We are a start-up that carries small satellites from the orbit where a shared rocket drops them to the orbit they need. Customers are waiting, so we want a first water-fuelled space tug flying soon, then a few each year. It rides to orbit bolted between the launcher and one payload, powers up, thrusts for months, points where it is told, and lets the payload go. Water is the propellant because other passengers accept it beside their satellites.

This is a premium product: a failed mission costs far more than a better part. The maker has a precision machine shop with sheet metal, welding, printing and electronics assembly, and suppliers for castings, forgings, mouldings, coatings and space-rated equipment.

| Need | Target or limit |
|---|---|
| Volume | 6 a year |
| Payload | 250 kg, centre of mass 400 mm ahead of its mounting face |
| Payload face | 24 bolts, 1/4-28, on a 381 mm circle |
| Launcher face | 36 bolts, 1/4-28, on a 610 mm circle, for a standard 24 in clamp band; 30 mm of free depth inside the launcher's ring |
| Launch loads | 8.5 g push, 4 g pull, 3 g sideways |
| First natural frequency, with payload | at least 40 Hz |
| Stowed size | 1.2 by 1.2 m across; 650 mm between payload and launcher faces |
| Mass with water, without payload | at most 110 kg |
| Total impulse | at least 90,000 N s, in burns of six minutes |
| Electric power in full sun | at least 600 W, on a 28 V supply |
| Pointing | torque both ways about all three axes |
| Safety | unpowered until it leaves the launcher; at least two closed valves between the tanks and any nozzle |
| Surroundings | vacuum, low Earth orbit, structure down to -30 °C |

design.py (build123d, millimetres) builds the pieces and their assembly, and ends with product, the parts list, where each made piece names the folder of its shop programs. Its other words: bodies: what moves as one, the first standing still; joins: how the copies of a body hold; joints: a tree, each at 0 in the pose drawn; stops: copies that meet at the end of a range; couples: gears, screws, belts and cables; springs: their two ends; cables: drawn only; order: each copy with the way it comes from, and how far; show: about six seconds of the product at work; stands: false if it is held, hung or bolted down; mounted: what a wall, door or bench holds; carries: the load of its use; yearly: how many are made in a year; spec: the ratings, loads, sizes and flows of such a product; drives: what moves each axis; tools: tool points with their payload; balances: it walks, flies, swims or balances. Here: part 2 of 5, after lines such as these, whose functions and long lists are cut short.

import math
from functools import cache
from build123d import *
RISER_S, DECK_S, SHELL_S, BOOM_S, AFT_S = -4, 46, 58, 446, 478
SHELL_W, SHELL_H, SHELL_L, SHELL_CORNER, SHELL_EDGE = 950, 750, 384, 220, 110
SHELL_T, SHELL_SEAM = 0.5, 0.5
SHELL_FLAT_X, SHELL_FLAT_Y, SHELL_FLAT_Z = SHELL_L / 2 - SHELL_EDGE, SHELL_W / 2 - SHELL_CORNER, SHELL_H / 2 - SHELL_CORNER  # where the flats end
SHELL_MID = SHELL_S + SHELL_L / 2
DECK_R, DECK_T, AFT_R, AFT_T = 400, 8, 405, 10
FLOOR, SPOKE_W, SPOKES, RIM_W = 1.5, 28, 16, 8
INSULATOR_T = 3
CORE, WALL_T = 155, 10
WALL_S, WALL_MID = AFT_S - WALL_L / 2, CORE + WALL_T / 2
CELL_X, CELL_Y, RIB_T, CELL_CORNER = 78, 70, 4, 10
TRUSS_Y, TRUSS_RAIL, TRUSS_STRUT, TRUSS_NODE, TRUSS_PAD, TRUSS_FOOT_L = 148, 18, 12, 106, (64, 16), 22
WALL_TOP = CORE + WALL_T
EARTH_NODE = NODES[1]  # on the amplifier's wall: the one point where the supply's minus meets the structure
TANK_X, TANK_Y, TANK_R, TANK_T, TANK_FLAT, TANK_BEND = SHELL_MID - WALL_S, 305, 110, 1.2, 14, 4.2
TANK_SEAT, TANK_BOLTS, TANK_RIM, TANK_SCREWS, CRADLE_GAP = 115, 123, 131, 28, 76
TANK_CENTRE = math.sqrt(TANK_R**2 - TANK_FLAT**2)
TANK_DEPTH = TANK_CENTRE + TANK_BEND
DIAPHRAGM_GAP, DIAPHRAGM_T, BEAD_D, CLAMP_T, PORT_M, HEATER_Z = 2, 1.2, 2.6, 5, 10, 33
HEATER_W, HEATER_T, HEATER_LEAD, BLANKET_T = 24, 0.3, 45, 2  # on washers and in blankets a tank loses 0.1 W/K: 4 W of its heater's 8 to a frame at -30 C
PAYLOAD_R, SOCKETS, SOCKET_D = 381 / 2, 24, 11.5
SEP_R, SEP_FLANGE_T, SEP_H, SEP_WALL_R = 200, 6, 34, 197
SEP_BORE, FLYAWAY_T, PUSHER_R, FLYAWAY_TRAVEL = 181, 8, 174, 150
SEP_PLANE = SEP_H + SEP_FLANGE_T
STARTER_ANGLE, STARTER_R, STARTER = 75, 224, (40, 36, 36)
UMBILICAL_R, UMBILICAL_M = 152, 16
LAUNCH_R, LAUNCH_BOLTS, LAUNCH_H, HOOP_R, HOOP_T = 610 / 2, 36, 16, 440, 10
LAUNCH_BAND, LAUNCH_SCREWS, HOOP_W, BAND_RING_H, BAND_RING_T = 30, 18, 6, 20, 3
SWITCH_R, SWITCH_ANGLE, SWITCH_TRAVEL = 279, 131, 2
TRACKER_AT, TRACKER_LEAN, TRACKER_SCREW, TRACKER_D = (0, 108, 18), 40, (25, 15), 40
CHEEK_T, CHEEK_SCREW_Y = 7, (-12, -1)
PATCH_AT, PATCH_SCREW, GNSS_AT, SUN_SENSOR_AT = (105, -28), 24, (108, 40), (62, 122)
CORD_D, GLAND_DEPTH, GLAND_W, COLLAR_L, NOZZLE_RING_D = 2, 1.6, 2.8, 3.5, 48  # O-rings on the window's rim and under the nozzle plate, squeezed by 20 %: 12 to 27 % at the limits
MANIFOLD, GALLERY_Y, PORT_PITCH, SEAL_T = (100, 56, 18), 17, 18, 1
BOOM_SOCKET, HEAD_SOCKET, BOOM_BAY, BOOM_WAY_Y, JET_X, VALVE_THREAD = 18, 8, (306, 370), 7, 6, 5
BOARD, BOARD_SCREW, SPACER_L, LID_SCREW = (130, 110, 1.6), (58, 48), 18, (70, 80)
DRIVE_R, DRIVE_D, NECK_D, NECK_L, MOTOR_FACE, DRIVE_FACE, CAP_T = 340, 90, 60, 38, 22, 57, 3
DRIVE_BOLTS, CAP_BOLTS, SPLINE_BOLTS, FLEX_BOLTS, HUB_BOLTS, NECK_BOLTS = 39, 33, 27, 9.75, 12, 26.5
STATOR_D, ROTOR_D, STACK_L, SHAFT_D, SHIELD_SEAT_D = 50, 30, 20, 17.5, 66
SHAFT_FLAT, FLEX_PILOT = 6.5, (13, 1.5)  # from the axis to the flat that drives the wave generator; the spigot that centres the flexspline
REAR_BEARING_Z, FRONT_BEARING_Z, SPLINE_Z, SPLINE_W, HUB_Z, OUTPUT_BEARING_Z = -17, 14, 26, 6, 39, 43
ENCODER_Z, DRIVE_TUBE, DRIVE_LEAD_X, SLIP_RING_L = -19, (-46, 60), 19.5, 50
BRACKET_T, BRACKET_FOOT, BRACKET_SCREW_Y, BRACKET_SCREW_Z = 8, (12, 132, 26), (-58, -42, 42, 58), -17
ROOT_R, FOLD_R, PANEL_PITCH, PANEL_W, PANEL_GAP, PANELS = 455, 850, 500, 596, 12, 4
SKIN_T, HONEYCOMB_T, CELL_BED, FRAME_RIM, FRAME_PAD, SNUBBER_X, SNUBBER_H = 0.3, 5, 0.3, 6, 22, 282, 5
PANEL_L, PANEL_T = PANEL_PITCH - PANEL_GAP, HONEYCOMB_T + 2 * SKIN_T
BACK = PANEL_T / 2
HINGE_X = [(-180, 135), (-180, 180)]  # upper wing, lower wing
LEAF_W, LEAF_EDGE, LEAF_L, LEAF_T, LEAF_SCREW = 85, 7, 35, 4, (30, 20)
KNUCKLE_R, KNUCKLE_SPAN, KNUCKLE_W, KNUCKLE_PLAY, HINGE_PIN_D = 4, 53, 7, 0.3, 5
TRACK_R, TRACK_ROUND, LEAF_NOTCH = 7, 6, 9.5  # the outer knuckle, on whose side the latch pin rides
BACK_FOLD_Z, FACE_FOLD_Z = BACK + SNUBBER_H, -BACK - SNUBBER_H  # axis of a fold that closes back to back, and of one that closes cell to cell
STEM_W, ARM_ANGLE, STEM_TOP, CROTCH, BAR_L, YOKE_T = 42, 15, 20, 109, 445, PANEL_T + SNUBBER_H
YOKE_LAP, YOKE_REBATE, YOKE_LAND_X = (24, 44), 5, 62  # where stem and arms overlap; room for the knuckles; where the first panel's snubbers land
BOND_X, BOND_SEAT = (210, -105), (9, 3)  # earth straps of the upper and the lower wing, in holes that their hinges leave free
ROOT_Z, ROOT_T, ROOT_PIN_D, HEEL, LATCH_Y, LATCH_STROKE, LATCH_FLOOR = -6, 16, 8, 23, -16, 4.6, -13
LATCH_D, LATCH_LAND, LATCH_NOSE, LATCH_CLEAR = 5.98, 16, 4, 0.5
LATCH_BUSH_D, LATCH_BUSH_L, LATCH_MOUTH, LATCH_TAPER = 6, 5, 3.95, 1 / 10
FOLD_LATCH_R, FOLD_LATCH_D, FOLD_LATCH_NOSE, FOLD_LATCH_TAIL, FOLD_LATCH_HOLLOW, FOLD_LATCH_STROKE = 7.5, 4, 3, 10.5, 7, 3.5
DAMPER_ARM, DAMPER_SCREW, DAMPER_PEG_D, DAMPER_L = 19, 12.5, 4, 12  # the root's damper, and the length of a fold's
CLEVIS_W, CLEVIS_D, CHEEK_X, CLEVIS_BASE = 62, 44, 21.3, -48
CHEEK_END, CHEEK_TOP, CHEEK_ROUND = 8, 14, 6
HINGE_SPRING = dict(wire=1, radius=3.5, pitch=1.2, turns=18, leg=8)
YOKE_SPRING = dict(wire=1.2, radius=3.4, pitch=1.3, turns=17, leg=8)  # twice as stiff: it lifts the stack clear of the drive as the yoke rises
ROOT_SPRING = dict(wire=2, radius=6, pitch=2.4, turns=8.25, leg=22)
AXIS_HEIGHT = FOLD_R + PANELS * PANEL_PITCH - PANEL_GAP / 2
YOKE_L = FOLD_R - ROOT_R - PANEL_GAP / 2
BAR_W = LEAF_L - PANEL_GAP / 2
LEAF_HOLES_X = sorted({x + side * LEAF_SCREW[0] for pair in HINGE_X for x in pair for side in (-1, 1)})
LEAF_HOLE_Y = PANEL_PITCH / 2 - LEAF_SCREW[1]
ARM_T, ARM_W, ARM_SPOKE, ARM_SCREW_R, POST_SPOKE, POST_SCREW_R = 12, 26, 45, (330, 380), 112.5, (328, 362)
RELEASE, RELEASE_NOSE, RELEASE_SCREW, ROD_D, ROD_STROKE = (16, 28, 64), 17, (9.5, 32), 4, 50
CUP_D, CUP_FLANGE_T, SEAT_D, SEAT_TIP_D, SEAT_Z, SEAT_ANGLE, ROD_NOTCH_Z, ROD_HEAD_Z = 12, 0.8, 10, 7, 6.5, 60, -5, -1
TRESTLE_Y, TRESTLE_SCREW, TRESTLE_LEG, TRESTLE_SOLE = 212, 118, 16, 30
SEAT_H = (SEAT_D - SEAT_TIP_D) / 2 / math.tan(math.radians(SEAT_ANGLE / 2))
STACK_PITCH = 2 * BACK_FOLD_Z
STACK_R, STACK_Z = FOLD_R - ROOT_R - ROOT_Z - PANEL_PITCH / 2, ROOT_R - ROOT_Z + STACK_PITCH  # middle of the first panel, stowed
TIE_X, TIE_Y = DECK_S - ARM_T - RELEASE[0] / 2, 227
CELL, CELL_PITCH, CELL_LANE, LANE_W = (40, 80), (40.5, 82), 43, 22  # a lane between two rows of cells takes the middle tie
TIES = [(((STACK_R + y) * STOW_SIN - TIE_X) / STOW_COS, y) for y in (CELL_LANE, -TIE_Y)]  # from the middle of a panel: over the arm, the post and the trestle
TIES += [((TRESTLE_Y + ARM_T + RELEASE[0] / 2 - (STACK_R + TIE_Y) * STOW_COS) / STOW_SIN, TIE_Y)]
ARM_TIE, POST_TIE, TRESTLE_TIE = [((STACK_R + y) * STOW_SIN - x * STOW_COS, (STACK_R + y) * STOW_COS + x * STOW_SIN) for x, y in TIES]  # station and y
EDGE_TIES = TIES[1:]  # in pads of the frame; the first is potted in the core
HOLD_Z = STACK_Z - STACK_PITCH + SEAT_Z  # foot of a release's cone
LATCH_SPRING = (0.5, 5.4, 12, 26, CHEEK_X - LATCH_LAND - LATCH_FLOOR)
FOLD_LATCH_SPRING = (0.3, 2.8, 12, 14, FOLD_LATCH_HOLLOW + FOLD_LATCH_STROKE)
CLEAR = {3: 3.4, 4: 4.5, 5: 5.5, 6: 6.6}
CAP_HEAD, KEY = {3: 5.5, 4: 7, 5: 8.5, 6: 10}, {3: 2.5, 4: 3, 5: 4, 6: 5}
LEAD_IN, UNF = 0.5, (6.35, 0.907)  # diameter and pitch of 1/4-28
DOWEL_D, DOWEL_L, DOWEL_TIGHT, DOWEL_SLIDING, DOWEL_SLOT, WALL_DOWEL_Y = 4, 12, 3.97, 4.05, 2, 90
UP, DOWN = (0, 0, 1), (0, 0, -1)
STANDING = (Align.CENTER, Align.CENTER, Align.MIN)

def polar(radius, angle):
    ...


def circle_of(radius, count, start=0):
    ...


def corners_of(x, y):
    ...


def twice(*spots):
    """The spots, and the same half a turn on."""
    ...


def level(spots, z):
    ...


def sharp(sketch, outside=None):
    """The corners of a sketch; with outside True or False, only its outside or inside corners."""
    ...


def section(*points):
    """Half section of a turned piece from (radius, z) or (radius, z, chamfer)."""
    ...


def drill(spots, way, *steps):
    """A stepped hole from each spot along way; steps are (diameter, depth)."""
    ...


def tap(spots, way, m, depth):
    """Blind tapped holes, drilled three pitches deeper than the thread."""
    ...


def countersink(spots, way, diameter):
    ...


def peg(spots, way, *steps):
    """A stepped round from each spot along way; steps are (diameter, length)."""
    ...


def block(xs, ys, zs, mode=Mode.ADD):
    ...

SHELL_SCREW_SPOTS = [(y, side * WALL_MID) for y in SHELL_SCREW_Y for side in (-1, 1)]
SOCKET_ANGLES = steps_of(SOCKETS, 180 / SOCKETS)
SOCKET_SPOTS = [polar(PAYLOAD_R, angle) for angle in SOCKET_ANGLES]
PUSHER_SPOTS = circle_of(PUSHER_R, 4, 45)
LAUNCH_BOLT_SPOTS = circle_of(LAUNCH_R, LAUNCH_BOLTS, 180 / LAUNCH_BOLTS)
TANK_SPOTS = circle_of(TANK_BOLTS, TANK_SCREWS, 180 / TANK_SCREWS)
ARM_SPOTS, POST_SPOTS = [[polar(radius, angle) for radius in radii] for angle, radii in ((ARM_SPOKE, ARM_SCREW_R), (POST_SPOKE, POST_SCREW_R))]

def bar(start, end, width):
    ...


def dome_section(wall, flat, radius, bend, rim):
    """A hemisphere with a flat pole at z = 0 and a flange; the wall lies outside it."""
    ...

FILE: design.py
# ---------------------------------------------------------------- wing drive


def make_drive_bracket():
    thick, width, deep = BRACKET_FOOT
    with BuildPart() as bracket:
        touch = polar(DRIVE_D / 2, 112)
        with BuildSketch():
            Circle(DRIVE_D / 2)
            Polygon((DECK_S, -width / 2), (DECK_S, width / 2), (DECK_S - thick, width / 2), touch, (touch[0], -touch[1]), (DECK_S - thick, -width / 2), align=None)
        extrude(amount=-BRACKET_T)
        block((DECK_S - thick, DECK_S), (-width / 2, width / 2), (-deep, 0))
        drill([(0, 0, 0)], DOWN, (NECK_D, BRACKET_T))
        drill(level(circle_of(DRIVE_BOLTS, 4, 45), 0), DOWN, (CLEAR[4], BRACKET_T))
        drill([(DECK_S, y, BRACKET_SCREW_Z) for y in BRACKET_SCREW_Y], (-1, 0, 0), (CLEAR[5], thick))
    return bracket.part


def make_motor_housing():
    outer, neck, seat, stator, web = DRIVE_D / 2, NECK_D / 2 - 0.025, SHIELD_SEAT_D / 2, STATOR_D / 2, REAR_BEARING_Z + 5
    with BuildPart() as housing:
        revolve(section((23, -NECK_L, LEAD_IN), (neck, -NECK_L, LEAD_IN), (neck, 0), (outer, 0, LEAD_IN), (outer, MOTOR_FACE, LEAD_IN), (seat, MOTOR_FACE, LEAD_IN), (seat, MOTOR_FACE - 7), (stator, MOTOR_FACE - 7, LEAD_IN),
                        (stator, -STACK_L / 2), (23, -STACK_L / 2), (23, web), (12, web, 0.3), (12, REAR_BEARING_Z), (11, REAR_BEARING_Z),  # seat of a 6802
                        (11, ENCODER_Z), (15, ENCODER_Z), (15, ENCODER_Z - 1), (23, ENCODER_Z - 1)), Axis.Z)
        drill(level(circle_of(DRIVE_BOLTS, 4), 0), UP, (CLEAR[4], MOTOR_FACE), (7.5, 4.5))
        tap(level(circle_of(DRIVE_BOLTS, 4, 45), 0), UP, 4, 9.5)
        tap(level(circle_of(NECK_BOLTS, 3, 60), -NECK_L), UP, 3, 7.5)
        drill([(DRIVE_LEAD_X, 0, ENCODER_Z - 1)], UP, (5.5, web - ENCODER_Z + 1))  # motor lead
    return housing.part


def make_motor_shield():
    outer, low, top = SHIELD_SEAT_D / 2 - 0.01, MOTOR_FACE - 7, FRONT_BEARING_Z + 7.5
    with BuildPart() as shield:
        revolve(section((12, FRONT_BEARING_Z - 1, 0.3), (16, FRONT_BEARING_Z - 1, LEAD_IN), (16, low), (outer, low, LEAD_IN), (outer, MOTOR_FACE - 2, 0.3), (16, MOTOR_FACE - 2), (16, top), (11, top),
                        (11, FRONT_BEARING_Z + 5.5), (12, FRONT_BEARING_Z + 5.5)), Axis.Z)  # seat of a 6802 and its wave washer
    return shield.part


def make_rotor_shaft():
    journal, middle, end = 7.505, SHAFT_D / 2 - 0.02, SPLINE_Z + SPLINE_W  # journals 15 k5
    with BuildPart() as shaft:
        revolve(section((5.5, REAR_BEARING_Z - 0.5, 0.3), (journal, REAR_BEARING_Z - 0.5, LEAD_IN), (journal, REAR_BEARING_Z + 5), (middle, REAR_BEARING_Z + 5), (middle, FRONT_BEARING_Z), (journal, FRONT_BEARING_Z),
                        (journal, SPLINE_Z, 0.2), (6.98, SPLINE_Z), (6.98, end, 0.3), (5.5, end, 0.3)), Axis.Z)
        block((SHAFT_FLAT, 9), (-9, 9), (SPLINE_Z, end), Mode.SUBTRACT)
    return shaft.part


def make_bearing_housing():
    outer, spigot, spline_face = DRIVE_D / 2, SHIELD_SEAT_D / 2 - 0.01, SPLINE_Z + SPLINE_W
    with BuildPart() as housing:
        revolve(section((30, MOTOR_FACE - 2, LEAD_IN), (spigot, MOTOR_FACE - 2, LEAD_IN), (spigot, MOTOR_FACE), (outer, MOTOR_FACE, LEAD_IN), (outer, DRIVE_FACE, 3), (26, DRIVE_FACE, LEAD_IN),
                        (26, OUTPUT_BEARING_Z), (24.3, OUTPUT_BEARING_Z), (24.3, spline_face), (30, spline_face)), Axis.Z)  # seats of a 71808 pair and a size 17 circular spline
        tap(level(circle_of(DRIVE_BOLTS, 4), MOTOR_FACE), UP, 4, 9)
        tap(level(circle_of(SPLINE_BOLTS, 6), spline_face), UP, 3, 7)
        tap(level(circle_of(CAP_BOLTS, 4, 45), DRIVE_FACE), DOWN, 3, 6.5)
    return housing.part


def make_bearing_cap():
    """Clamps the outer rings; its bore and the clevis boss form the grease labyrinth."""
    with BuildPart() as cap:
        revolve(section((CLEVIS_D / 2 + 0.4, 0, 0.3), (39, 0), (39, CAP_T, LEAD_IN), (CLEVIS_D / 2 + 0.4, CAP_T)), Axis.Z)
        drill(level(circle_of(CAP_BOLTS, 4, 45), CAP_T), DOWN, (CLEAR[3], CAP_T))
        countersink(level(circle_of(CAP_BOLTS, 4, 45), CAP_T), DOWN, 6.8)
    return cap.part


def make_output_hub():
    journal, top = 20.005, DRIVE_FACE  # journal 40 k5; hub and housing are faced to the measured width of the matched bearing pair
    pilot, nose = FLEX_PILOT[0] / 2 - 0.005, HUB_Z - FLEX_PILOT[1]  # h6, turned true to the journal
    with BuildPart() as hub:
        revolve(section((5.025, nose, 0.3), (pilot, nose, 0.3), (pilot, HUB_Z), (13, HUB_Z), (13, HUB_Z + 1), (21.8, HUB_Z + 1, LEAD_IN), (21.8, OUTPUT_BEARING_Z), (journal, OUTPUT_BEARING_Z),
                        (journal, top, LEAD_IN), (5.025, top, 0.3)), Axis.Z)
        tap(level(circle_of(FLEX_BOLTS, 4), HUB_Z), UP, 3, 7.5)
        tap(level(circle_of(HUB_BOLTS, 4, 45), top), DOWN, 4, 7.5)
    return hub.part


def make_harness_tube():
    """Takes the wing's harness through the motor, and turns the encoder and the slip ring."""
    with BuildPart() as tube:
        revolve(section((4, DRIVE_TUBE[0]), (5, DRIVE_TUBE[0]), (5, DRIVE_TUBE[1]), (4, DRIVE_TUBE[1])), Axis.Z)
    return tube.part


# ---------------------------------------------------------------- wing


def make_root_clevis():
    boss_y, front = DRIVE_R + DRIVE_FACE - ROOT_R, BACK - ROOT_T
    with BuildPart() as clevis:
        with BuildSketch(Plane.YZ) as cheeks:
            Polygon((boss_y + 4, -CLEVIS_D / 2), (CHEEK_END, -CLEVIS_D / 2), (CHEEK_END, CHEEK_TOP), (CLEVIS_BASE, CHEEK_TOP), (CLEVIS_BASE, CLEVIS_D / 2), (boss_y + 4, CLEVIS_D / 2), align=None)
            fillet(cheeks.vertices().group_by(Axis.X)[-1], CHEEK_ROUND)
        extrude(amount=CLEVIS_W / 2, both=True)
        with BuildSketch(Plane.XY.offset(front)):
            RectangleRounded(2 * CHEEK_X, -2 * CLEVIS_BASE, 6.5)
        extrude(amount=CLEVIS_D, mode=Mode.SUBTRACT)
        block((-CHEEK_X, CHEEK_X), (front - ROOT_Z, CHEEK_END), (-CLEVIS_D, 0), Mode.SUBTRACT)  # the wall that is left stops the yoke both ways
        peg([(0, boss_y, 0)], (0, 1, 0), (CLEVIS_D - 0.4, 4))
        drill([(0, boss_y, 0)], (0, 1, 0), (10.1, CLEVIS_BASE - boss_y))
        drill([(x, boss_y, z) for x, z in circle_of(HUB_BOLTS, 4, 45)], (0, 1, 0), (CLEAR[4], CLEVIS_BASE - boss_y))
        drill([(-CLEVIS_W / 2, 0, ROOT_Z)], (1, 0, 0), (ROOT_PIN_D, CLEVIS_W))
        drill([(CLEVIS_W / 2, LATCH_Y, ROOT_Z)], (-1, 0, 0), (LATCH_BUSH_D, CLEVIS_W / 2))
        tap([(-CLEVIS_W / 2, 0, ROOT_Z + side * DAMPER_SCREW) for side in (-1, 1)], (1, 0, 0), 3, 6)
        drill([(-CLEVIS_W / 2, LATCH_Y, ROOT_Z)], (1, 0, 0), (8.5, CLEVIS_W / 2))
    return clevis.part


def yoke_arms(inset):
    """The V of the yoke up to its bar, or the channel inside it."""
    slope, top = math.tan(math.radians(ARM_ANGLE)), YOKE_L - BAR_W + 3 * inset
    side = inset / math.cos(math.radians(ARM_ANGLE))
    foot, crotch = STEM_TOP + 9 * inset, CROTCH - side / slope
    half = [(STEM_W / 2 - side + (foot - STEM_TOP) * slope, foot), (STEM_W / 2 - side + (top - STEM_TOP) * slope, top), ((top - crotch) * slope, top)]
    with BuildSketch() as sketch:
        Polygon(*half, (0, crotch), *[(-x, y) for x, y in half[::-1]], align=None)
    return sketch.sketch


YOKE_HOLE_Y = YOKE_L + PANEL_GAP / 2 - LEAF_SCREW[1]
YOKE_HOLES, YOKE_BONDS = [[(-x, YOKE_HOLE_Y) for x in xs] for xs in (sorted({*LEAF_HOLES_X, *BOND_X}), BOND_X)]
YOKE_TIES = [(side * TIES[2][0], STACK_R + TIE_Y + ROOT_Z) for side in (-1, 1)]
YOKE_LANDS = [(side * YOKE_LAND_X, STACK_R + CELL_LANE + ROOT_Z) for side in (-1, 1)]


def make_yoke():
    """Its z points out of the cell side, on which the panels stack."""
    top, bottom = YOKE_T - BACK, BACK - ROOT_T
    arms, channel = yoke_arms(0), yoke_arms(3)
    with BuildPart() as yoke:
        with BuildSketch(Plane.XY.offset(bottom)) as outline:
            add(arms)
            with Locations((0, (STEM_TOP - HEEL) / 2)):
                Rectangle(STEM_W, STEM_TOP + HEEL)
            with Locations((0, YOKE_L - BAR_W / 2)):
                Rectangle(BAR_L, BAR_W)
            fillet(sharp(outline.sketch_local, outside=False), 3.5)
        extrude(amount=top - bottom)
        block((-BAR_L, BAR_L), (YOKE_LAP[1], YOKE_L), (bottom, -BACK), Mode.SUBTRACT)
        for ys in ((-HEEL, YOKE_LAP[0]), (YOKE_L - YOKE_REBATE, YOKE_L)):
            block((-BAR_L, BAR_L), ys, (BACK, top), Mode.SUBTRACT)
        with BuildSketch(Plane.XY.offset(FLOOR - BACK)) as channels:
            add(channel)
            with Locations(*YOKE_LANDS):
                Circle(8, mode=Mode.SUBTRACT)
            fillet(sharp(channels.sketch_local, outside=True), 7)
            with Locations((0, YOKE_L - BAR_W + 10.5)):
                RectangleRounded(190, 15, 7)
        extrude(amount=YOKE_T, mode=Mode.SUBTRACT)
        with BuildSketch(Plane.XY.offset(BACK)):  # window for the spring's coil
            RectangleRounded(23, 18, 3.5)
        extrude(amount=-ROOT_T, mode=Mode.SUBTRACT)
        with BuildSketch(Plane.XY.offset(ROOT_Z + ROOT_SPRING["radius"] + ROOT_SPRING["wire"] / 2)):  # floor for its leg
            with Locations((0, 11)):
                RectangleRounded(23, 40, 3.5)
        extrude(amount=-ROOT_T, mode=Mode.SUBTRACT)
        drill(level(YOKE_HOLES, top), DOWN, (4, YOKE_T))
        drill(level(YOKE_BONDS, top), DOWN, BOND_SEAT)
        drill(level(YOKE_TIES, top), DOWN, (SEAT_D + 3, YOKE_T))  # for a hold-down's nose
        drill([(-STEM_W / 2 - 1, DAMPER_ARM, ROOT_Z)], (1, 0, 0), (DAMPER_PEG_D + 0.1, 8))
        drill([(-STEM_W / 2, 0, ROOT_Z)], (1, 0, 0), (ROOT_PIN_D, STEM_W))
        drill([(-STEM_W / 2, LATCH_Y, ROOT_Z)], (1, 0, 0), (6, STEM_W))
        tap([(-STEM_W / 2, LATCH_Y, ROOT_Z)], (1, 0, 0), 8, 10)
    return yoke.part


def taper(depth):
    """Radius of a latch's seat at a depth behind its mouth."""
    return (LATCH_MOUTH - depth * LATCH_TAPER) / 2


def make_latch_bush():
    """A latch's taper locks itself in it and wedges the hinge against its stop."""
    outside = LATCH_BUSH_D / 2 + 0.01
    with BuildPart() as bush:
        revolve(section((taper(0), 0), (outside, 0, 0.3), (outside, LATCH_BUSH_L, 0.3), (taper(LATCH_BUSH_L), LATCH_BUSH_L)), Axis.Z)
    return bush.part


def make_latch_pin():
    """Its nose drops into the clevis's bush when the yoke stands open, and seats before its shoulder lands."""
    tail = LATCH_FLOOR + LATCH_STROKE - CHEEK_X
    with BuildPart() as pin:
        revolve(section((0, tail), (1.8, tail, 0.3), (1.8, -LATCH_LAND), (LATCH_D / 2, -LATCH_LAND), (LATCH_D / 2, -LATCH_CLEAR, 0.3), (taper(-LATCH_CLEAR), -LATCH_CLEAR), (taper(LATCH_NOSE), LATCH_NOSE), (0, LATCH_NOSE)), Axis.Z)
    return pin.part


def make_fold_latch_pin():
    """Rides on the other leaf's outer knuckle until the fold stands open; for stowing, a probe through the bush pushes it back."""
    land = taper(-KNUCKLE_PLAY)
    with BuildPart() as pin:
        revolve(section((0, -FOLD_LATCH_TAIL), (land, -FOLD_LATCH_TAIL), (land, -KNUCKLE_PLAY), (taper(FOLD_LATCH_NOSE), FOLD_LATCH_NOSE), (0, FOLD_LATCH_NOSE)), Axis.Z)
        drill([(0, 0, -FOLD_LATCH_TAIL)], UP, (3, FOLD_LATCH_HOLLOW))
    return pin.part


def coil_spring(wire, outer, coils, free, fitted):
    with BuildPart() as spring:
        Cylinder(outer / 2, fitted, align=STANDING)
        drill([(0, 0, 0)], UP, (outer - 2 * wire, fitted))
    return spring.part


def make_latch_spring():
    return coil_spring(*LATCH_SPRING)


def make_fold_latch_spring():
    return coil_spring(*FOLD_LATCH_SPRING)


def headed_pin(diameter, grip, groove):
    """A hinge pin with a groove for a DIN 6799 clip; it runs in vacuum grease."""
    r, start = diameter / 2 - 0.02, grip + 0.1
    with BuildPart() as pin:
        revolve(section((0, -1.5), (diameter / 2 + 1.5, -1.5, 0.3), (diameter / 2 + 1.5, 0), (r, 0), (r, start), (groove / 2, start), (groove / 2, start + 0.75), (r, start + 0.75), (r, grip + 3, LEAD_IN), (0, grip + 3)), Axis.Z)
    return pin.part


def make_hinge_pin():
    return headed_pin(HINGE_PIN_D, KNUCKLE_SPAN, 4)


def make_root_pin():
    return headed_pin(ROOT_PIN_D, CLEVIS_W, 6)


def torsion_spring(wire, radius, pitch, turns, leg):
    """A coil along z with straight legs; the first leg comes in along +y at x = radius."""
    with BuildPart() as spring:
        with BuildLine() as path:
            coil = Helix(pitch, pitch * turns, radius, center=(0, 0, -pitch * turns / 2))
            first = Line(coil @ 0 - Vector(0, leg), coil @ 0)
            Line(coil @ 1, coil @ 1 + Vector(*polar(leg, 360 * turns + 90)))
        with BuildSketch(Plane(first @ 0, z_dir=first % 0)):
            Circle(wire / 2)
        sweep(path=path.wire(), is_frenet=True)
    return spring.part


def make_hinge_spring():
    return torsion_spring(**HINGE_SPRING)


def make_yoke_spring():
    return torsion_spring(**YOKE_SPRING)


def make_root_spring():
    return torsion_spring(**ROOT_SPRING)


def toward_panel(axis_z, distance):
    """The height at a distance from a fold's axis, toward the panel."""
    return axis_z - math.copysign(1, axis_z) * distance

def hinge_leaf(axis_z):
    """A leaf with two knuckles; it mates with its own copy, turned round.

    In the gap between the panels it has a block for a latch pin, a rail that stops the other leaf's block and seats the spring's leg, and in the outer knuckle a seat for a latch bush or a damper's peg.
    """
    top, gap, corner = BACK + LEAF_T, PANEL_GAP / 2, 3.1
    outer, inner = -KNUCKLE_SPAN / 2, KNUCKLE_SPAN / 2 - 2 * KNUCKLE_W - KNUCKLE_PLAY
    back_fold, lobe, rail_end = axis_z > 0, gap - KNUCKLE_PLAY, -inner + 0.2
    crest, step, seat, latch_z = [toward_panel(axis_z, distance) for distance in (-TRACK_R, 2.5, KNUCKLE_R, FOLD_LATCH_R)]
    end = toward_panel(axis_z, FOLD_LATCH_R + 4.5) if back_fold else top
    with BuildPart() as leaf:
        with BuildSketch(Plane.XY.offset(BACK)) as plan:
            with Locations((0, (LEAF_EDGE + LEAF_L) / 2)):
                Rectangle(LEAF_W, LEAF_L - LEAF_EDGE)
            for left, right, front in ((outer, outer + KNUCKLE_W, 0), (outer, inner, KNUCKLE_R), (inner, inner + KNUCKLE_W, KNUCKLE_R)):
                with Locations((left, front)):
                    Rectangle(right - left, LEAF_EDGE, align=(Align.MIN, Align.MIN))
            fillet(plan.vertices().sort_by_distance((outer, LEAF_EDGE))[0], corner)
            for left, right, depth in ((outer + KNUCKLE_W, rail_end, LEAF_EDGE + 0.2), (inner + KNUCKLE_W, KNUCKLE_PLAY - outer, LEAF_NOTCH)):  # room for the other leaf's knuckles
                with Locations(((left + right) / 2, 0)):
                    RectangleRounded(right - left, 2 * depth, corner, mode=Mode.SUBTRACT)
        if back_fold:
            extrude(amount=axis_z - BACK)
            block((-LEAF_W / 2, LEAF_W / 2), (LEAF_NOTCH + 3, LEAF_L - 4), (top, axis_z), Mode.SUBTRACT)  # leaves two lands that meet when the backs are folded together
            with BuildSketch(Plane.XY.offset(seat)):
                RectangleRounded(2 * inner, 2 * LEAF_NOTCH, corner)
            extrude(amount=KNUCKLE_R, mode=Mode.SUBTRACT)
        else:
            extrude(amount=LEAF_T)
            block((-LEAF_W / 2, LEAF_W / 2), (LEAF_L - 4, LEAF_L), (top, BACK_FOLD_Z))
        with BuildSketch(Plane.YZ.offset(outer)) as track:
            Polygon((-TRACK_R, crest), (lobe, crest), (lobe, end), (-lobe, end), (-lobe, step), (-TRACK_R, step), align=None)
            fillet(track.vertices().filter_by_position(Axis.Y, crest - 0.01, crest + 0.01), TRACK_ROUND)
        extrude(amount=KNUCKLE_W, dir=(1, 0, 0))
        peg([(inner, 0, axis_z)], (1, 0, 0), (2 * KNUCKLE_R, KNUCKLE_W))
        block((inner, inner + KNUCKLE_W), (-KNUCKLE_R, KNUCKLE_R), sorted((axis_z, seat)))
        with BuildSketch(Plane.XY.offset(min(seat, end))) as stop:
            Polygon((rail_end, KNUCKLE_R), (2, KNUCKLE_R), (2, -KNUCKLE_R), (inner + KNUCKLE_W, -KNUCKLE_R), (inner + KNUCKLE_W, gap - 0.1), (rail_end, gap - 0.1), align=None)
            fillet(sharp(stop.sketch_local, outside=False), corner)
        extrude(amount=abs(end - seat), dir=UP)
        drill([(outer, 0, axis_z)], (1, 0, 0), (HINGE_PIN_D, KNUCKLE_SPAN))
        drill([(outer, 0, latch_z)], (1, 0, 0), (LATCH_BUSH_D, KNUCKLE_W))
        drill([(inner + KNUCKLE_W + KNUCKLE_PLAY, 0, latch_z)], (-1, 0, 0), (FOLD_LATCH_D, FOLD_LATCH_TAIL + FOLD_LATCH_STROKE))
        spots = [(side * LEAF_SCREW[0], LEAF_SCREW[1], top) for side in (-1, 1)]
        drill(spots, DOWN, (CLEAR[4], LEAF_T))
        countersink(spots, DOWN, 9)
    return leaf.part


def make_back_fold_leaf():
    return hinge_leaf(BACK_FOLD_Z)


def make_face_fold_leaf():
    return hinge_leaf(FACE_FOLD_Z)


def panel_window(inset):
    """The room for the honeycomb, between the frame's rim and its pads for hinges and ties."""
    with BuildSketch() as sketch:
        RectangleRounded(PANEL_W - 2 * (FRAME_RIM + inset), PANEL_L - 2 * (FRAME_RIM + inset), 6)
        for first, last in ((LEAF_HOLES_X[0], LEAF_HOLES_X[1]), (LEAF_HOLES_X[2], LEAF_HOLES_X[-1])):
            with Locations(*[((first + last) / 2, side * PANEL_L / 2) for side in (-1, 1)]):
                RectangleRounded(last - first + 16 + 2 * inset, 2 * (FRAME_PAD + inset), 6, mode=Mode.SUBTRACT)
        for x, y in EDGE_TIES:
            SlotCenterPoint((x, math.copysign(PANEL_L / 2, y)), (x, y), CUP_D + 10 + 2 * inset, mode=Mode.SUBTRACT)
    return sketch.sketch


PANEL_HOLES = [(x, side * LEAF_HOLE_Y) for x in LEAF_HOLES_X for side in (-1, 1)]


def make_panel_frame():
    with BuildPart() as frame:
        Box(PANEL_W, PANEL_L, HONEYCOMB_T, align=STANDING)
        extrude(panel_window(0), amount=HONEYCOMB_T, mode=Mode.SUBTRACT)
        drill(level(PANEL_HOLES, 0), UP, (4, HONEYCOMB_T))
        drill(level(EDGE_TIES, 0), UP, (CUP_D + 0.3, HONEYCOMB_T))
    return frame.part


def skin(holes):
    with BuildPart() as sheet:
        Box(PANEL_W, PANEL_L, SKIN_T, align=STANDING)
        drill(level(holes, 0), UP, (CLEAR[4], SKIN_T))
        drill(level(TIES, 0), UP, (CUP_D + 0.3, SKIN_T))
    return sheet.part


def back_skin(wing, ends):
    return skin([(x + side * LEAF_SCREW[0], end * LEAF_HOLE_Y) for x in HINGE_X[wing] for side in (-1, 1) for end in ends])


def make_face_skin():
    return skin([*PANEL_HOLES, (60, 226)])  # the last hole vents the core


def make_upper_back_skin():
    return back_skin(0, (-1, 1))


def make_upper_tip_skin():
    return back_skin(0, (-1,))


def make_lower_back_skin():
    return back_skin(1, (-1, 1))


def make_lower_tip_skin():
    return back_skin(1, (-1,))


def stack_spacer(*above_flange):
    """Passes through a panel, whose middle is at z = 0; its cup sits on the cone below. It is bonded in with the wing stowed, so that each column lines up."""
    cup, flange = SEAT_Z - STACK_PITCH, BACK + CUP_FLANGE_T
    mouth = cup + 0.3  # the flanks bear, not the rim
    flank = (SEAT_D - SEAT_TIP_D) / 2 / SEAT_H
    bore = ROD_D / 2 + 0.5
    with BuildPart() as spacer:
        revolve(section((bore, cup + (SEAT_D / 2 - bore) / flank), (SEAT_D / 2 - 0.3 * flank, mouth), (CUP_D / 2, mouth, 0.3), (CUP_D / 2, BACK), (CUP_D / 2 + 2, BACK), (CUP_D / 2 + 2, flange), *above_flange), Axis.Z)
    return spacer.part


def make_stack_spacer():
    return stack_spacer((SEAT_D / 2, BACK + CUP_FLANGE_T), (SEAT_D / 2, SEAT_Z), (SEAT_TIP_D / 2, SEAT_Z + SEAT_H), (ROD_D / 2 + 0.5, SEAT_Z + SEAT_H))


def make_top_spacer():
    """In the last panel; it keeps the head of the rod."""
    return stack_spacer((3.75, BACK + CUP_FLANGE_T), (3.75, ROD_HEAD_Z), (ROD_D / 2 + 0.5, ROD_HEAD_Z))


def release_seat(x, y):
    """The head of a support, for a release whose cone stands at x, y. Each support is lined up on the stowed wing before its screws are tightened."""
    with Locations((x, y - RELEASE_NOSE)):
        RectangleRounded(RELEASE[1], 44, 3, align=(Align.CENTER, Align.MAX))


def release_holes(x, y):
    drill([(x + side * RELEASE_SCREW[0], y - RELEASE_SCREW[1], 0) for side in (-1, 1)], UP, (4, ARM_T))


def deck_support(screws, y):
    """Reaches from a spoke of the deck to a tie at y."""
    with BuildPart() as support:
        with BuildSketch() as outline:
            bar(*screws, ARM_W)
            bar(screws[1], (y, HOLD_Z - 46), ARM_W)
            release_seat(y, HOLD_Z)
            fillet(sharp(outline.sketch_local, outside=False), 6.5)
        extrude(amount=ARM_T)
        drill(level(screws, 0), UP, (CLEAR[5], ARM_T))
        release_holes(y, HOLD_Z)
    return support.part


def make_hold_down_arm():
    return deck_support(ARM_SPOTS, ARM_TIE[1])


def make_hold_down_post():
    return deck_support(POST_SPOTS, POST_TIE[1])


def make_hold_down_trestle():
    """Stands on the long wall astride a tank, which it doesn't touch, and takes the stack's load along the thrust axis."""
    x, tie = TRESTLE_TIE[0] - SHELL_MID, HOLD_Z - WALL_TOP
    inside, outside, shoulder = TRESTLE_SCREW - TRESTLE_LEG / 2, TRESTLE_SCREW + TRESTLE_LEG / 2, tie - 46
    with BuildPart() as trestle:
        with BuildSketch() as outline:
            legs = [[(side * (inside - TRESTLE_LEG), TRESTLE_SOLE), (side * inside, TRESTLE_SOLE - 12), (side * inside, 0), (side * outside, 0), (side * outside, TRESTLE_SOLE), (side * (inside - 2), TRESTLE_SOLE),
                     (x + side * RELEASE[1] / 2, shoulder), (x + side * RELEASE[1] / 2, tie - RELEASE_NOSE)] for side in (1, -1)]
            Polygon((x - 2, shoulder - 8), *legs[0], *legs[1][::-1], align=None)
            fillet(sharp(outline.sketch_local, outside=False), 6.5)
        extrude(amount=ARM_T, dir=UP)
        drill([(side * TRESTLE_SCREW, TRESTLE_SOLE, ARM_T / 2) for side in (-1, 1)], (0, -1, 0), (CLEAR[5], TRESTLE_SOLE))
        release_holes(x, tie)
    return trestle.part


# ---------------------------------------------------------------- standard parts


def key_socket(z, across_flats, depth):
    with BuildSketch(Plane.XY.offset(z)) as hexagon:
        RegularPolygon(across_flats / 2, 6, major_radius=False)
    extrude(hexagon.sketch, amount=-depth, mode=Mode.SUBTRACT)


@cache
def cap_screw(m, length):
    with BuildPart() as screw:
        revolve(section((0, -length), (m / 2, -length, 0.1 * m), (m / 2, 0), (CAP_HEAD[m] / 2, 0), (CAP_HEAD[m] / 2, m), (0, m)), Axis.Z)
        key_socket(m, KEY[m], 0.55 * m)
    return screw.part


@cache
def button_screw(m, length):
    with BuildPart() as screw:
        revolve(section((0, -length), (m / 2, -length, 0.1 * m), (m / 2, 0), (0.95 * m, 0), (0.95 * m, 0.1 * m), (0.75 * m, 0.37 * m), (0.4 * m, 0.55 * m), (0, 0.55 * m)), Axis.Z)
        key_socket(0.55 * m, 0.62 * m, 0.33 * m)
    return screw.part


@cache
def flat_screw(m, length):
    with BuildPart() as screw:
        revolve(section((0, -length), (m / 2, -length, 0.1 * m), (m / 2, -0.62 * m), (1.12 * m, 0), (0, 0)), Axis.Z)
        key_socket(0, 0.63 * m, 0.44 * m)
    return screw.part


@cache
def set_screw(m, length):
    with BuildPart() as screw:
        revolve(section((0, -length), (m / 2, -length, 0.1 * m), (m / 2, 0), (0, 0)), Axis.Z)
        key_socket(0, m / 2, 0.4 * length)
    return screw.part


def inch_screw():
    """1/4-28 x 1/2"""
    with BuildPart() as screw:
        revolve(section((0, -12.7), (3.175, -12.7, 0.6), (3.175, 0), (4.75, 0), (4.75, 6.35), (0, 6.35)), Axis.Z)
        key_socket(6.35, 4.76, 3.2)
    return screw.part


def e_clip(groove, outside):
    with BuildPart() as clip:
        with BuildSketch():
            Circle(outside / 2)
            Circle(groove / 2, mode=Mode.SUBTRACT)
            Rectangle(outside, 0.82 * groove, align=(Align.MIN, Align.CENTER), mode=Mode.SUBTRACT)
        extrude(amount=0.7)
    return clip.part


def thin_nut(m, across_flats, height):
    with BuildPart() as nut:
        with BuildSketch():
            RegularPolygon(across_flats / 2, 6, major_radius=False)
            Circle(m / 2, mode=Mode.SUBTRACT)
        extrude(amount=height)
    return nut.part


def round_part(*points):
    with BuildPart() as part:
        revolve(section(*points), Axis.Z)
    return part.part


def plain_ring(bore, outside, low, high):
    return round_part((bore / 2, low), (outside / 2, low), (outside / 2, high), (bore / 2, high))


def wave_generator():
    with BuildPart() as cam:
        add(plain_ring(14, 43.4, 0, SPLINE_W))
        block((SHAFT_FLAT + 0.02, 9), (-4, 4), (0, SPLINE_W))
    return cam.part


def ball_track(radius, width):
    return [(radius, width / 2 - 1.2), (radius - 0.5, width / 2 - 0.7), (radius - 0.5, width / 2 + 0.7), (radius, width / 2 + 1.2)]


def inner_ring(bore, shoulder, width):
    return round_part((bore / 2, 0), (shoulder / 2, 0), *ball_track(shoulder / 2, width), (shoulder / 2, width), (bore / 2, width))


def outer_ring(inner, raceway, outside, width):
    """A bearing's outer ring with its balls and shields."""
    r, shield = outside / 2, inner / 2 + 0.03
    return round_part((shield, 0.3), (raceway / 2, 0.3), (raceway / 2, 0), (r, 0), (r, width), (raceway / 2, width), (raceway / 2, width - 0.3), (shield, width - 0.3), *ball_track(shield, width)[::-1])


def stud_unit(m, stud, *steps, bore=0):
    """A unit that screws in by a stud below z = 0; steps are the (diameter, height) of its body."""
    with BuildPart() as unit:
        peg([(0, 0, 0)], DOWN, (m, stud))
        peg([(0, 0, 0)], UP, *steps)
        if bore:
            drill([(0, 0, -stud)], UP, (bore, stud + max(height for _, height in steps)))
    return unit.part


def boxed_unit(size, feet, sockets, foot=3):
    """A cased unit on a base plate, with holes for M4 screws and its sockets on top."""
    with BuildPart() as unit:
        with BuildSketch():
            RectangleRounded(max(size[0], 2 * max(x for x, _ in feet) + 12), max(size[1], 2 * max(y for _, y in feet) + 12), 4)
        extrude(amount=foot)
        with BuildSketch():
            RectangleRounded(size[0], size[1], 4)
        extrude(amount=size[2])
        peg(level(sockets, size[2]), UP, (12, 3), (9, UNIT_SOCKET))
        drill(level(feet, 0), UP, (CLEAR[4], foot))
    return unit.part



UNIT_SOCKET, PLUG_H, UNION_H, PORT_L, VALVE_H, JET_VALVE_L, STUD_L, LUG = 10, 22, 14, 18, 30, 26, 11, (8, 16, 0.8)
BATTERY_H, AMPLIFIER, RADIO, GYRO, PUMP, VAPORISER = 79, (190, 120, 36), (64, 90, 24), (56, 50, 30), (44, 56, 38), (30, 58, 22)
FOUR_FEET, FEET_ALONG, FEET_ACROSS = corners_of(CELL_X / 2, CELL_Y), twice((CELL_X / 2, 0)), twice((0, CELL_Y / 2))
AMPLIFIER_FEET = corners_of(CELL_X, CELL_Y)
AMPLIFIER_SOCKETS, RADIO_SOCKETS = [(-40, -30), (-40, 30), (60, 0), (-70, -30)], [(0, -20), (0, 20), (-20, 20)]
PUMP_SOCKETS, VAPORISER_SOCKETS = [(10, -16), (10, 0), (-10, 16)], [(-7, -18), (-7, -4), (7, -18), (7, -4), (0, 16)]


def battery_pack():
    with BuildPart() as pack:
        with BuildSketch():
            RectangleRounded(CELL_X + 14, 2 * CELL_Y + 20, 5)
        extrude(amount=4)
        peg([(19.5 * i, 19.5 * (j - 3.5), 4) for i in (-1, 0, 1) for j in range(8)], UP, (18.4, 65))
        block((-31, 31), (-80, 80), (69, BATTERY_H))
        peg([(0, 0, BATTERY_H)], UP, (16, 3), (12, UNIT_SOCKET))
        drill(level(FOUR_FEET, 0), UP, (CLEAR[4], 4))
    return pack.part


def harness_socket():
    """Keyed circular socket with its plug in place."""
    with BuildPart() as socket:
        peg([(0, 0, 0)], DOWN, (12, STUD_L))
        peg([(0, 0, 0)], UP, (17, 2), (12, 8))
        peg([(0, 0, 6)], UP, (16, 10), (13, PLUG_H - 6))
        block((5, 7), (-1, 1), (2, 6))
    return socket.part


def star_tracker():
    with BuildPart() as tracker:
        with BuildSketch():
            RectangleRounded(2 * TRACKER_SCREW[0] + CHEEK_T, TRACKER_D + 4, 4)
        extrude(amount=3)
        revolve(section((0, -62), (TRACKER_D / 2, -62, 1), (TRACKER_D / 2, 0), (16, 0), (16, 3), (19, 34), (18, 34), (11, 6), (0, 6)), Axis.Z)
        drill(level(corners_of(*TRACKER_SCREW), 0), UP, (CLEAR[3], 3))
    return tracker.part


def patch_antenna():
    with BuildPart() as patch:
        with BuildSketch():
            RectangleRounded(2 * PATCH_SCREW + 8, 44, 4)
        extrude(amount=3)
        block((-18, 18), (-18, 18), (3, 7))
        peg([(0, 0, 0)], DOWN, (8, STUD_L))
        drill(level(twice((PATCH_SCREW, 0)), 0), UP, (CLEAR[3], 3))
    return patch.part


def diaphragm():
    """A round bead seals both halves, squeezed by 23 % in the gap that the sleeves moulded into its holes set."""
    radius, bend, sleeves = TANK_R - 8, 3, level(TANK_SPOTS, -DIAPHRAGM_GAP / 2)
    with BuildPart() as rubber:
        with Locations((0, 0, DIAPHRAGM_T / 2 - math.sqrt(radius**2 - TANK_FLAT**2) - bend)):
            add(revolve(dome_section(DIAPHRAGM_T, TANK_FLAT, radius, bend, TANK_RIM), Axis.Z, mode=Mode.PRIVATE))
        Torus(TANK_SEAT + 2, BEAD_D / 2)
        peg(sleeves, UP, (7.5, DIAPHRAGM_GAP))
        drill(sleeves, UP, (CLEAR[5], DIAPHRAGM_GAP))
    return rubber.part


def honeycomb():
    with BuildPart() as core:
        extrude(panel_window(0.5), amount=HONEYCOMB_T)
        drill(level(TIES[:1], 0), UP, (CUP_D + 0.3, HONEYCOMB_T))
    return core.part


def cell_strings():
    """Seventy cells with cover glasses, on a film and a bed of soft silicone that takes up the skin's growth; the harness runs down the middle."""
    rows = [CELL_LANE + side * ((LANE_W + CELL[1]) / 2 + j * CELL_PITCH[1]) for side, count in ((-1, 3), (1, 2)) for j in range(count)]
    with BuildPart() as cells:
        block((-PANEL_W / 2 + 3, PANEL_W / 2 - 3), (min(rows) - CELL_PITCH[1] / 2, max(rows) + CELL_PITCH[1] / 2), (-CELL_BED, 0))
        for side in (-1, 1):
            block(sorted((side * 20, side * PANEL_W)), (CELL_LANE - LANE_W / 2 + 1, CELL_LANE + LANE_W / 2 - 1), (-CELL_BED, 0), Mode.SUBTRACT)
        with BuildSketch(Plane.XY.offset(-CELL_BED)):
            with Locations(*[(side * (30 + CELL_PITCH[0] * i), y) for side in (-1, 1) for i in range(7) for y in rows]):
                Rectangle(*CELL)
        extrude(amount=-0.3)
    return cells.part


def stepper_stator():
    with BuildPart() as stator:
        with BuildSketch():
            Circle(STATOR_D / 2 - 0.02)
            Circle(ROTOR_D / 2 + 0.15, mode=Mode.SUBTRACT)
            with PolarLocations(ROTOR_D / 2 + 2, 8, 22.5):
                Rectangle(7, 2, mode=Mode.SUBTRACT)
        extrude(amount=STACK_L / 2, both=True)
    return stator.part


def circular_spline():
    with BuildPart() as spline:
        revolve(section((22.5, 0), (29.995, 0), (29.995, SPLINE_W), (22.5, SPLINE_W)), Axis.Z)
        drill(level(circle_of(SPLINE_BOLTS, 6), 0), UP, (CLEAR[3], SPLINE_W))
    return spline.part


def flexspline():
    top = HUB_Z - SPLINE_Z
    with BuildPart() as cup:
        revolve(section((21.8, 0), (22.4, 0), (22.4, top - 0.5), (13, top - 0.5), (13, top), (FLEX_PILOT[0] / 2, top), (FLEX_PILOT[0] / 2, top - 2), (13, top - 2), (13, top - 1), (21.8, top - 1)), Axis.Z)
        drill(level(circle_of(FLEX_BOLTS, 4), top), DOWN, (CLEAR[3], 2))
    return cup.part


def slip_ring_stator():
    with BuildPart() as stator:
        revolve(section((8.1, 0), (NECK_D / 2 - 0.2, 0), (NECK_D / 2 - 0.2, -4), (15, -4), (15, -SLIP_RING_L), (0, -SLIP_RING_L), (0, 1.8 - SLIP_RING_L), (8.1, 1.8 - SLIP_RING_L)), Axis.Z)
        drill(level(circle_of(NECK_BOLTS, 3, 60), 0), DOWN, (CLEAR[3], 4))
        drill([(DRIVE_LEAD_X, 0, 0)], DOWN, (8, 4))
    return stator.part


def plunger(diameter, length):
    """The moving part of a linear actuator, drawn in; its tip is at z = 0 and it comes out along +z."""
    return round_part((0, -length), (diameter / 2 + 1.5, -length), (diameter / 2 + 1.5, 4 - length), (diameter / 2, 4 - length), (diameter / 2, 0, LEAD_IN), (0, 0))


def separation_base():
    """Between its 24 blocks, jaws grip the flyaway ring's pins and draw them down; jaws, actuating rings and the springs of its four pushers lie inside it"""
    land = SEP_FLANGE_T + 4
    with BuildPart() as base:
        with BuildSketch() as flange:
            Circle(SEP_R)
            with PolarLocations(STARTER_R - 8, 1, STARTER_ANGLE):
                RectangleRounded(56, 58, 4)
            fillet(sharp(flange.sketch_local, outside=False), 7)
            Circle(SEP_BORE, mode=Mode.SUBTRACT)
        extrude(amount=SEP_FLANGE_T)
        revolve(section((SEP_BORE, SEP_FLANGE_T), (SEP_R, SEP_FLANGE_T), (SEP_R, land), (SEP_WALL_R, land), (SEP_WALL_R, SEP_H), (SEP_BORE, SEP_H)), Axis.Z)
        with BuildSketch(Plane.XY.offset(SEP_FLANGE_T)):
            with PolarLocations(PAYLOAD_R + 8, SOCKETS, SOCKET_ANGLES[0]):
                SlotCenterToCenter(16, 14)
        extrude(amount=SEP_H, mode=Mode.SUBTRACT)
        peg(level(PUSHER_SPOTS, 0), UP, (16, SEP_H), (8, SEP_PLANE))
        drill(level(SOCKET_SPOTS, SEP_FLANGE_T), DOWN, (CLEAR[6], SEP_FLANGE_T))
    return base.part


def socket_ring():
    with BuildPart() as ring:
        with BuildSketch() as outline:
            Circle(SEP_R)
            Circle(SEP_BORE, mode=Mode.SUBTRACT)
            with Locations((UMBILICAL_R + 16, 0)):
                SlotCenterToCenter(32, 26)
            fillet(sharp(outline.sketch_local, outside=False), 7)
        extrude(amount=SEP_FLANGE_T)
        drill(level(SOCKET_SPOTS, SEP_FLANGE_T), DOWN, (SOCKET_D, SEP_FLANGE_T))
        countersink(level(SOCKET_SPOTS, SEP_FLANGE_T), DOWN, SOCKET_D + 2)
        drill([(UMBILICAL_R, 0, SEP_FLANGE_T)], DOWN, (UMBILICAL_M, SEP_FLANGE_T))
    return ring.part


def flyaway_ring():
    """Takes the payload's 24 bolts and leaves with it. Its pins carry the side load by their cones, and its four ears lie on the pushers."""
    with BuildPart() as ring:
        with BuildSketch():
            Circle(SEP_R)
            Circle(SEP_BORE, mode=Mode.SUBTRACT)
            with PolarLocations(PUSHER_R + 6, len(PUSHER_SPOTS), 45):
                SlotCenterToCenter(12, 16)
        extrude(amount=FLYAWAY_T)
        with Locations(*level(SOCKET_SPOTS, 0)):
            add(round_part((0, -16), (4.5, -16, 1), (4.5, -12), (3, -12), (3, -5), (SOCKET_D / 2 - 0.05, -5), (SOCKET_D / 2 - 0.05, -1.05), (SOCKET_D / 2 + 1, 0), (0, 0)))
        drill(level(circle_of(PAYLOAD_R, SOCKETS), 0), UP, (UNF[0], FLYAWAY_T))  # 15 in payload interface
    return ring.part


def starter_case():
    with BuildPart() as case:
        block((-STARTER[0] / 2, STARTER[0] / 2), (-28, 28), (0, 5))
        Box(*STARTER, align=STANDING)
    return case.part


def band_ring():
    """The vehicle's half of a 24 in clamp band: the band, which grips its 15 degree lip, and the other half stay with the launcher."""
    wall, lip = LAUNCH_R + 6, LAUNCH_R + 14
    with BuildPart() as ring:
        revolve(section((LAUNCH_R - 8, 0), (wall + 2.5, 0), (wall + 2.5, BAND_RING_H - 5), (lip, BAND_RING_H - 3.5), (lip, BAND_RING_H), (wall, BAND_RING_H), (wall, BAND_RING_T), (LAUNCH_R - 8, BAND_RING_T)), Axis.Z)
        drill(level(LAUNCH_BOLT_SPOTS, 0), UP, (7, BAND_RING_T))
    return ring.part


def separation_switch():
    """Its plunger, drawn sprung out, stands on a pad of the half that stays with the launcher."""
    plane = LAUNCH_H + BAND_RING_H
    return stud_unit(8, AFT_T, (14, plane - 4), (4, plane + SWITCH_TRAVEL))


def release_case():
    """Its heated shape-memory sleeve parts the rod at a notch under the head, and a spring draws the rod in. The foot of its cone is at z = 0."""
    depth, width, length = RELEASE
    room = -RELEASE_NOSE - 6
    with BuildPart() as case:
        block((-depth / 2, depth / 2), (-width / 2, width / 2), (-RELEASE_NOSE - length, -RELEASE_NOSE))
        revolve(section((0, -RELEASE_NOSE), (SEAT_D / 2, -RELEASE_NOSE), (SEAT_D / 2, 0), (SEAT_TIP_D / 2, SEAT_H), (0, SEAT_H)), Axis.Z)
        drill([(0, 0, SEAT_H)], DOWN, (ROD_D + 0.1, SEAT_H - room))
        drill([(0, 0, room)], DOWN, (ROD_D + 3.2, ROD_STROKE + 4))
        drill([(depth / 2, side * RELEASE_SCREW[0], -RELEASE_SCREW[1]) for side in (-1, 1)], (-1, 0, 0), (CLEAR[4], depth))
    return case.part


def rod_head():
    with BuildPart() as head:
        peg([(0, 0, ROD_HEAD_Z)], UP, (7, 4))
        peg([(0, 0, ROD_NOTCH_Z)], UP, (ROD_D, ROD_HEAD_Z - ROD_NOTCH_Z))
        key_socket(ROD_HEAD_Z + 4, 3, 2.2)
    return head.part


def fold_damper_rotor():
    """Sits on the hinge pin's head, with its peg in the knuckle. z runs out along the fold's axis, x toward the panel."""
    with BuildPart() as rotor:
        with BuildSketch(Plane.XY.offset(KNUCKLE_PLAY)):
            Circle(5)
            SlotCenterPoint((FOLD_LATCH_R / 2, 0), (FOLD_LATCH_R, 0), 7)
        extrude(amount=2.5)
        peg([(0, 0, 2)], UP, (4, DAMPER_L))
        peg([(FOLD_LATCH_R, 0, 1)], DOWN, (LATCH_BUSH_D - 0.05, 6))
        drill([(0, 0, 0)], UP, (HINGE_PIN_D + 3.1, 1.6))
    return rotor.part


def fold_damper_case():
    """Its lug is bonded to the edge of the inner panel; it takes the rotor from either end, and so suits both kinds of fold."""
    with BuildPart() as case:
        Cylinder(PANEL_GAP / 2 - 0.5, DAMPER_L)
        block((0, BACK_FOLD_Z + BACK), (-PANEL_GAP / 2, 0), (-DAMPER_L / 2, DAMPER_L / 2))
        Cylinder(2.025, DAMPER_L, mode=Mode.SUBTRACT)
    return case.part


def root_damper_case():
    """Sits on the root pin's head; z runs out along the pin, x toward the yoke."""
    with BuildPart() as case:
        with BuildSketch():
            SlotCenterToCenter(2 * DAMPER_SCREW, 7, rotation=90)
        extrude(amount=3)
        peg([(0, 0, 0)], UP, (18, 14))
        drill([(0, 0, 0)], UP, (ROOT_PIN_D + 3.1, 1.6))
        drill([(0, 0, 14)], DOWN, (6.05, 8))
        drill([(0, 0, 12)], DOWN, (14.1, 6))  # room for the rotor in its fluid
        drill(level(twice((0, DAMPER_SCREW)), 0), UP, (CLEAR[3], 3))
    return case.part


def root_damper_crank():
    with BuildPart() as crank:
        with BuildSketch(Plane.XY.offset(14.3)):
            SlotCenterPoint((DAMPER_ARM / 2, 0), (DAMPER_ARM, 0), 8)
        extrude(amount=3)
        peg([(0, 0, 14.3)], DOWN, (6, 8))
        peg([(0, 0, 11.95)], DOWN, (14, 5.9))
        peg([(DAMPER_ARM, 0, 14.3)], DOWN, (DAMPER_PEG_D, 14.3 + (CLEVIS_W - STEM_W) / 2 + 5))
    return crank.part


def jet_valve():
    """Its nose of sintered metal spreads the water on the chamber's hot wall."""
    with BuildPart() as valve:
        add(stud_unit(4, VALVE_THREAD - 0.5, (6.3, JET_VALVE_L - 4), (3, JET_VALVE_L)))
        peg([(0, 0, 0)], DOWN, (3.2, VALVE_THREAD + 2))
        drill([(0, 0, JET_VALVE_L)], DOWN, (1, 2 * JET_VALVE_L))
    return valve.part


def foil(length, width, thick):
    with BuildPart() as sheet:
        Box(length, width, thick, align=STANDING)
    return sheet.part


def union(m, stud, across_flats):
    """Compression union for a water line."""
    with BuildPart() as fitting:
        with BuildSketch():
            RegularPolygon(across_flats / 2, 6, major_radius=False)
        extrude(amount=5)
        peg([(0, 0, 0)], DOWN, (m, stud))
        peg([(0, 0, 0)], UP, (across_flats - 1, UNION_H))
        drill([(0, 0, -stud)], UP, (2, stud + UNION_H))
    return fitting.part


def in_line_unit():
    """A filter or valve: an M6 stud below, and an M6 port above."""
    with BuildPart() as unit:
        add(stud_unit(6, 7, (16, VALVE_H), bore=2))
        drill([(0, 0, VALVE_H)], DOWN, (6, 8))
    return unit.part


def earth_lug():
    width, length, thick = LUG
    with BuildPart() as lug:
        with BuildSketch():
            bar((0, 0), (0, length - width / 2), width)
        extrude(amount=thick)
        drill([(0, 0, 0)], UP, (4.3, thick))
    return lug.part


def ring_seal(bore):
    with BuildPart() as ring:
        Torus((bore + CORD_D) / 2, CORD_D / 2)
    return ring.part


def screw_plug():
    with BuildPart() as plug:
        peg([(0, 0, 0)], DOWN, (6, 6))
        peg([(0, 0, 0)], UP, (10, 3))
        key_socket(3, 3, 3)
    return plug.part


def on_dome(thick, lift=0):
    """A layer on a tank's half."""
    with BuildPart() as layer:
        with Locations((0, 0, TANK_CENTRE)):
            Sphere(TANK_R + TANK_T + lift + thick)
            Sphere(TANK_R + TANK_T + lift, mode=Mode.SUBTRACT)
    return layer.part


def tank_heater():
    """A band of foil round the wet half."""
    dome = on_dome(HEATER_T)
    with BuildPart() as foil:
        add(dome)
        block((-TANK_R, TANK_R), (-TANK_R, TANK_R), (HEATER_Z - HEATER_W / 2, HEATER_Z + HEATER_W / 2), Mode.INTERSECT)
    return foil.part


def tank_blanket():
    top = TANK_DEPTH - TANK_T - CLAMP_T - 1
    dome, over_heater = on_dome(BLANKET_T), on_dome(BLANKET_T - HEATER_T, HEATER_T)
    with BuildPart() as blanket:
        add(dome)
        block((-TANK_RIM, TANK_RIM), (-TANK_RIM, TANK_RIM), (HEATER_Z - HEATER_W / 2 - 1, 3 * TANK_R), Mode.SUBTRACT)
        add(over_heater)
        block((-TANK_RIM, TANK_RIM), (-TANK_RIM, TANK_RIM), (top, 3 * TANK_R), Mode.SUBTRACT)
        drill([(0, 0, TANK_R)], DOWN, (2 * TANK_FLAT + 16, 2 * TANK_R))
        for angle in (-HEATER_LEAD, HEATER_LEAD):
            drill([(0, 0, HEATER_Z)], (*polar(1, angle), 0), (6, TANK_R))
    return blanket.part


def tank_port():
    """Bulkhead port; its flange and seal lie inside the tank."""
    return round_part((1.5, 2.5), (10, 2.5), (10, 0), (PORT_M / 2, 0), (PORT_M / 2, -9), (3.5, -9), (3.5, -PORT_L), (1.5, -PORT_L))


def rubber_foot(height):
    return round_part((0, -height), (4.2, -height), (5, 0), (0, 0))


def dowel():
    return round_part((0, 0), (DOWEL_D / 2, 0, 0.4), (DOWEL_D / 2, DOWEL_L, 0.4), (0, DOWEL_L))


def board_spacer():
    with BuildPart() as spacer:
        with BuildSketch():
            RegularPolygon(2.75, 6, major_radius=False)
        extrude(amount=SPACER_L)
        peg([(0, 0, 0)], DOWN, (3, 8))
        drill([(0, 0, SPACER_L)], DOWN, (3, 7))
    return spacer.part


# ---------------------------------------------------------------- places

CENTRE = Pos(0, 0, AXIS_HEIGHT)
SIDES = (0, 1)  # upper, lower


def aft(station):
    """A frame on the thrust axis whose z points aft."""
    return CENTRE * Pos(station, 0, 0) * Location(Plane.YZ)


def fore(station):
    return aft(station) * Rot(0, 180, 0)


def on(frames, spots, way=UP):
    """A place at each spot of each frame, with its z along way."""
    return [frame * Location(Plane(spot, z_dir=way)) for frame in (frames if isinstance(frames, list) else [frames]) for spot in spots]


def moved(frames, *by):
    return [frame * Pos(*by) for frame in frames]


def spot_of(frame, x=0, y=0, z=0):
    return [round(v, 3) for v in (frame * Pos(x, y, z)).position]


def way_of(frame, way=UP):
    return [round(v, 6) + 0.0 for v in (frame * Pos(*way)).position - frame.position]


def copies(shape, places):
    return [place * shape for place in places]


FLIP = Rot(180, 0, 0)
ALONG_X, AGAINST_X = (1, 0, 0), (-1, 0, 0)
HALVES = [CENTRE * Rot(180 * k, 0, 0) for k in SIDES]
SHELLS = [CENTRE * Pos(SHELL_MID, 0, 0) * Rot(0, 180 * k, 0) for k in SIDES]
SHELL_CORNERS = [[shell * Rot(0, 0, turn) * Plane((SHELL_T - SHELL_L / 2, hand * SHELL_FLAT_Y, SHELL_FLAT_Z), x_dir=(0, 1, 0), z_dir=ALONG_X).location for shell in SHELLS for turn in (0, 180)] for hand in (1, -1)]

SHELL_HOLES = [place for end in (-1, 1) for place in on(CENTRE, [(SHELL_MID + end * SHELL_L / 2, y, z) for y, z in SHELL_SCREW_SPOTS], (end, 0, 0))]
WALLS = [CENTRE * Rot(90 * k, 0, 0) * Pos(WALL_S, 0, CORE) for k in range(4)]
LONG_WALLS, SHORT_WALLS = WALLS[0::2], WALLS[1::2]
FEED_WALL, AMPLIFIER_WALL = [wall * FLIP for wall in SHORT_WALLS]
TRUSSES = [wall * Pos(0, side * TRUSS_Y, WALL_T) * Rot(90, 0, 0) for wall in LONG_WALLS for side in (-1, 1)]
TANK_RINGS = [wall * Pos(TANK_X, side * TANK_Y, WALL_T + INSULATOR_T) for wall in LONG_WALLS for side in (-1, 1)]
TANKS = moved(TANK_RINGS, 0, 0, CLAMP_T + TANK_T + DIAPHRAGM_GAP / 2)
WET_HALVES = moved(TANKS, 0, 0, -TANK_DEPTH - DIAPHRAGM_GAP / 2)
DRY_HALVES = moved([tank * FLIP for tank in TANKS], 0, 0, -TANK_DEPTH - DIAPHRAGM_GAP / 2)
FLANGE_H = 2 * CLAMP_T + 2 * TANK_T + DIAPHRAGM_GAP
BATTERIES, TRAYS = moved(LONG_WALLS, -CELL_X, 0, WALL_T + INSULATOR_T), moved(LONG_WALLS, CELL_X, 0, WALL_T)
GYROS, RADIOS = [[wall * FLIP * Pos(side * CELL_X, 0, 0) for wall in LONG_WALLS] for side in (-1, 1)]
AMPLIFIER_AT = AMPLIFIER_WALL * Pos(CELL_X / 2, 0, 0)
EARTH = AMPLIFIER_WALL * Pos(*EARTH_NODE)
MANIFOLD_AT = FEED_WALL * Pos(0, 0, INSULATOR_T)
PUMP_AT, VAPORISER_AT = [MANIFOLD_AT * Pos(side * 1.5 * CELL_X, CELL_Y / 2, 0) for side in (-1, 1)]
TANK_SIDE, PUMP_SIDE = [[(k * PORT_PITCH, y, MANIFOLD[2]) for k in range(-2, 3)] for y in (-GALLERY_Y, GALLERY_Y)]
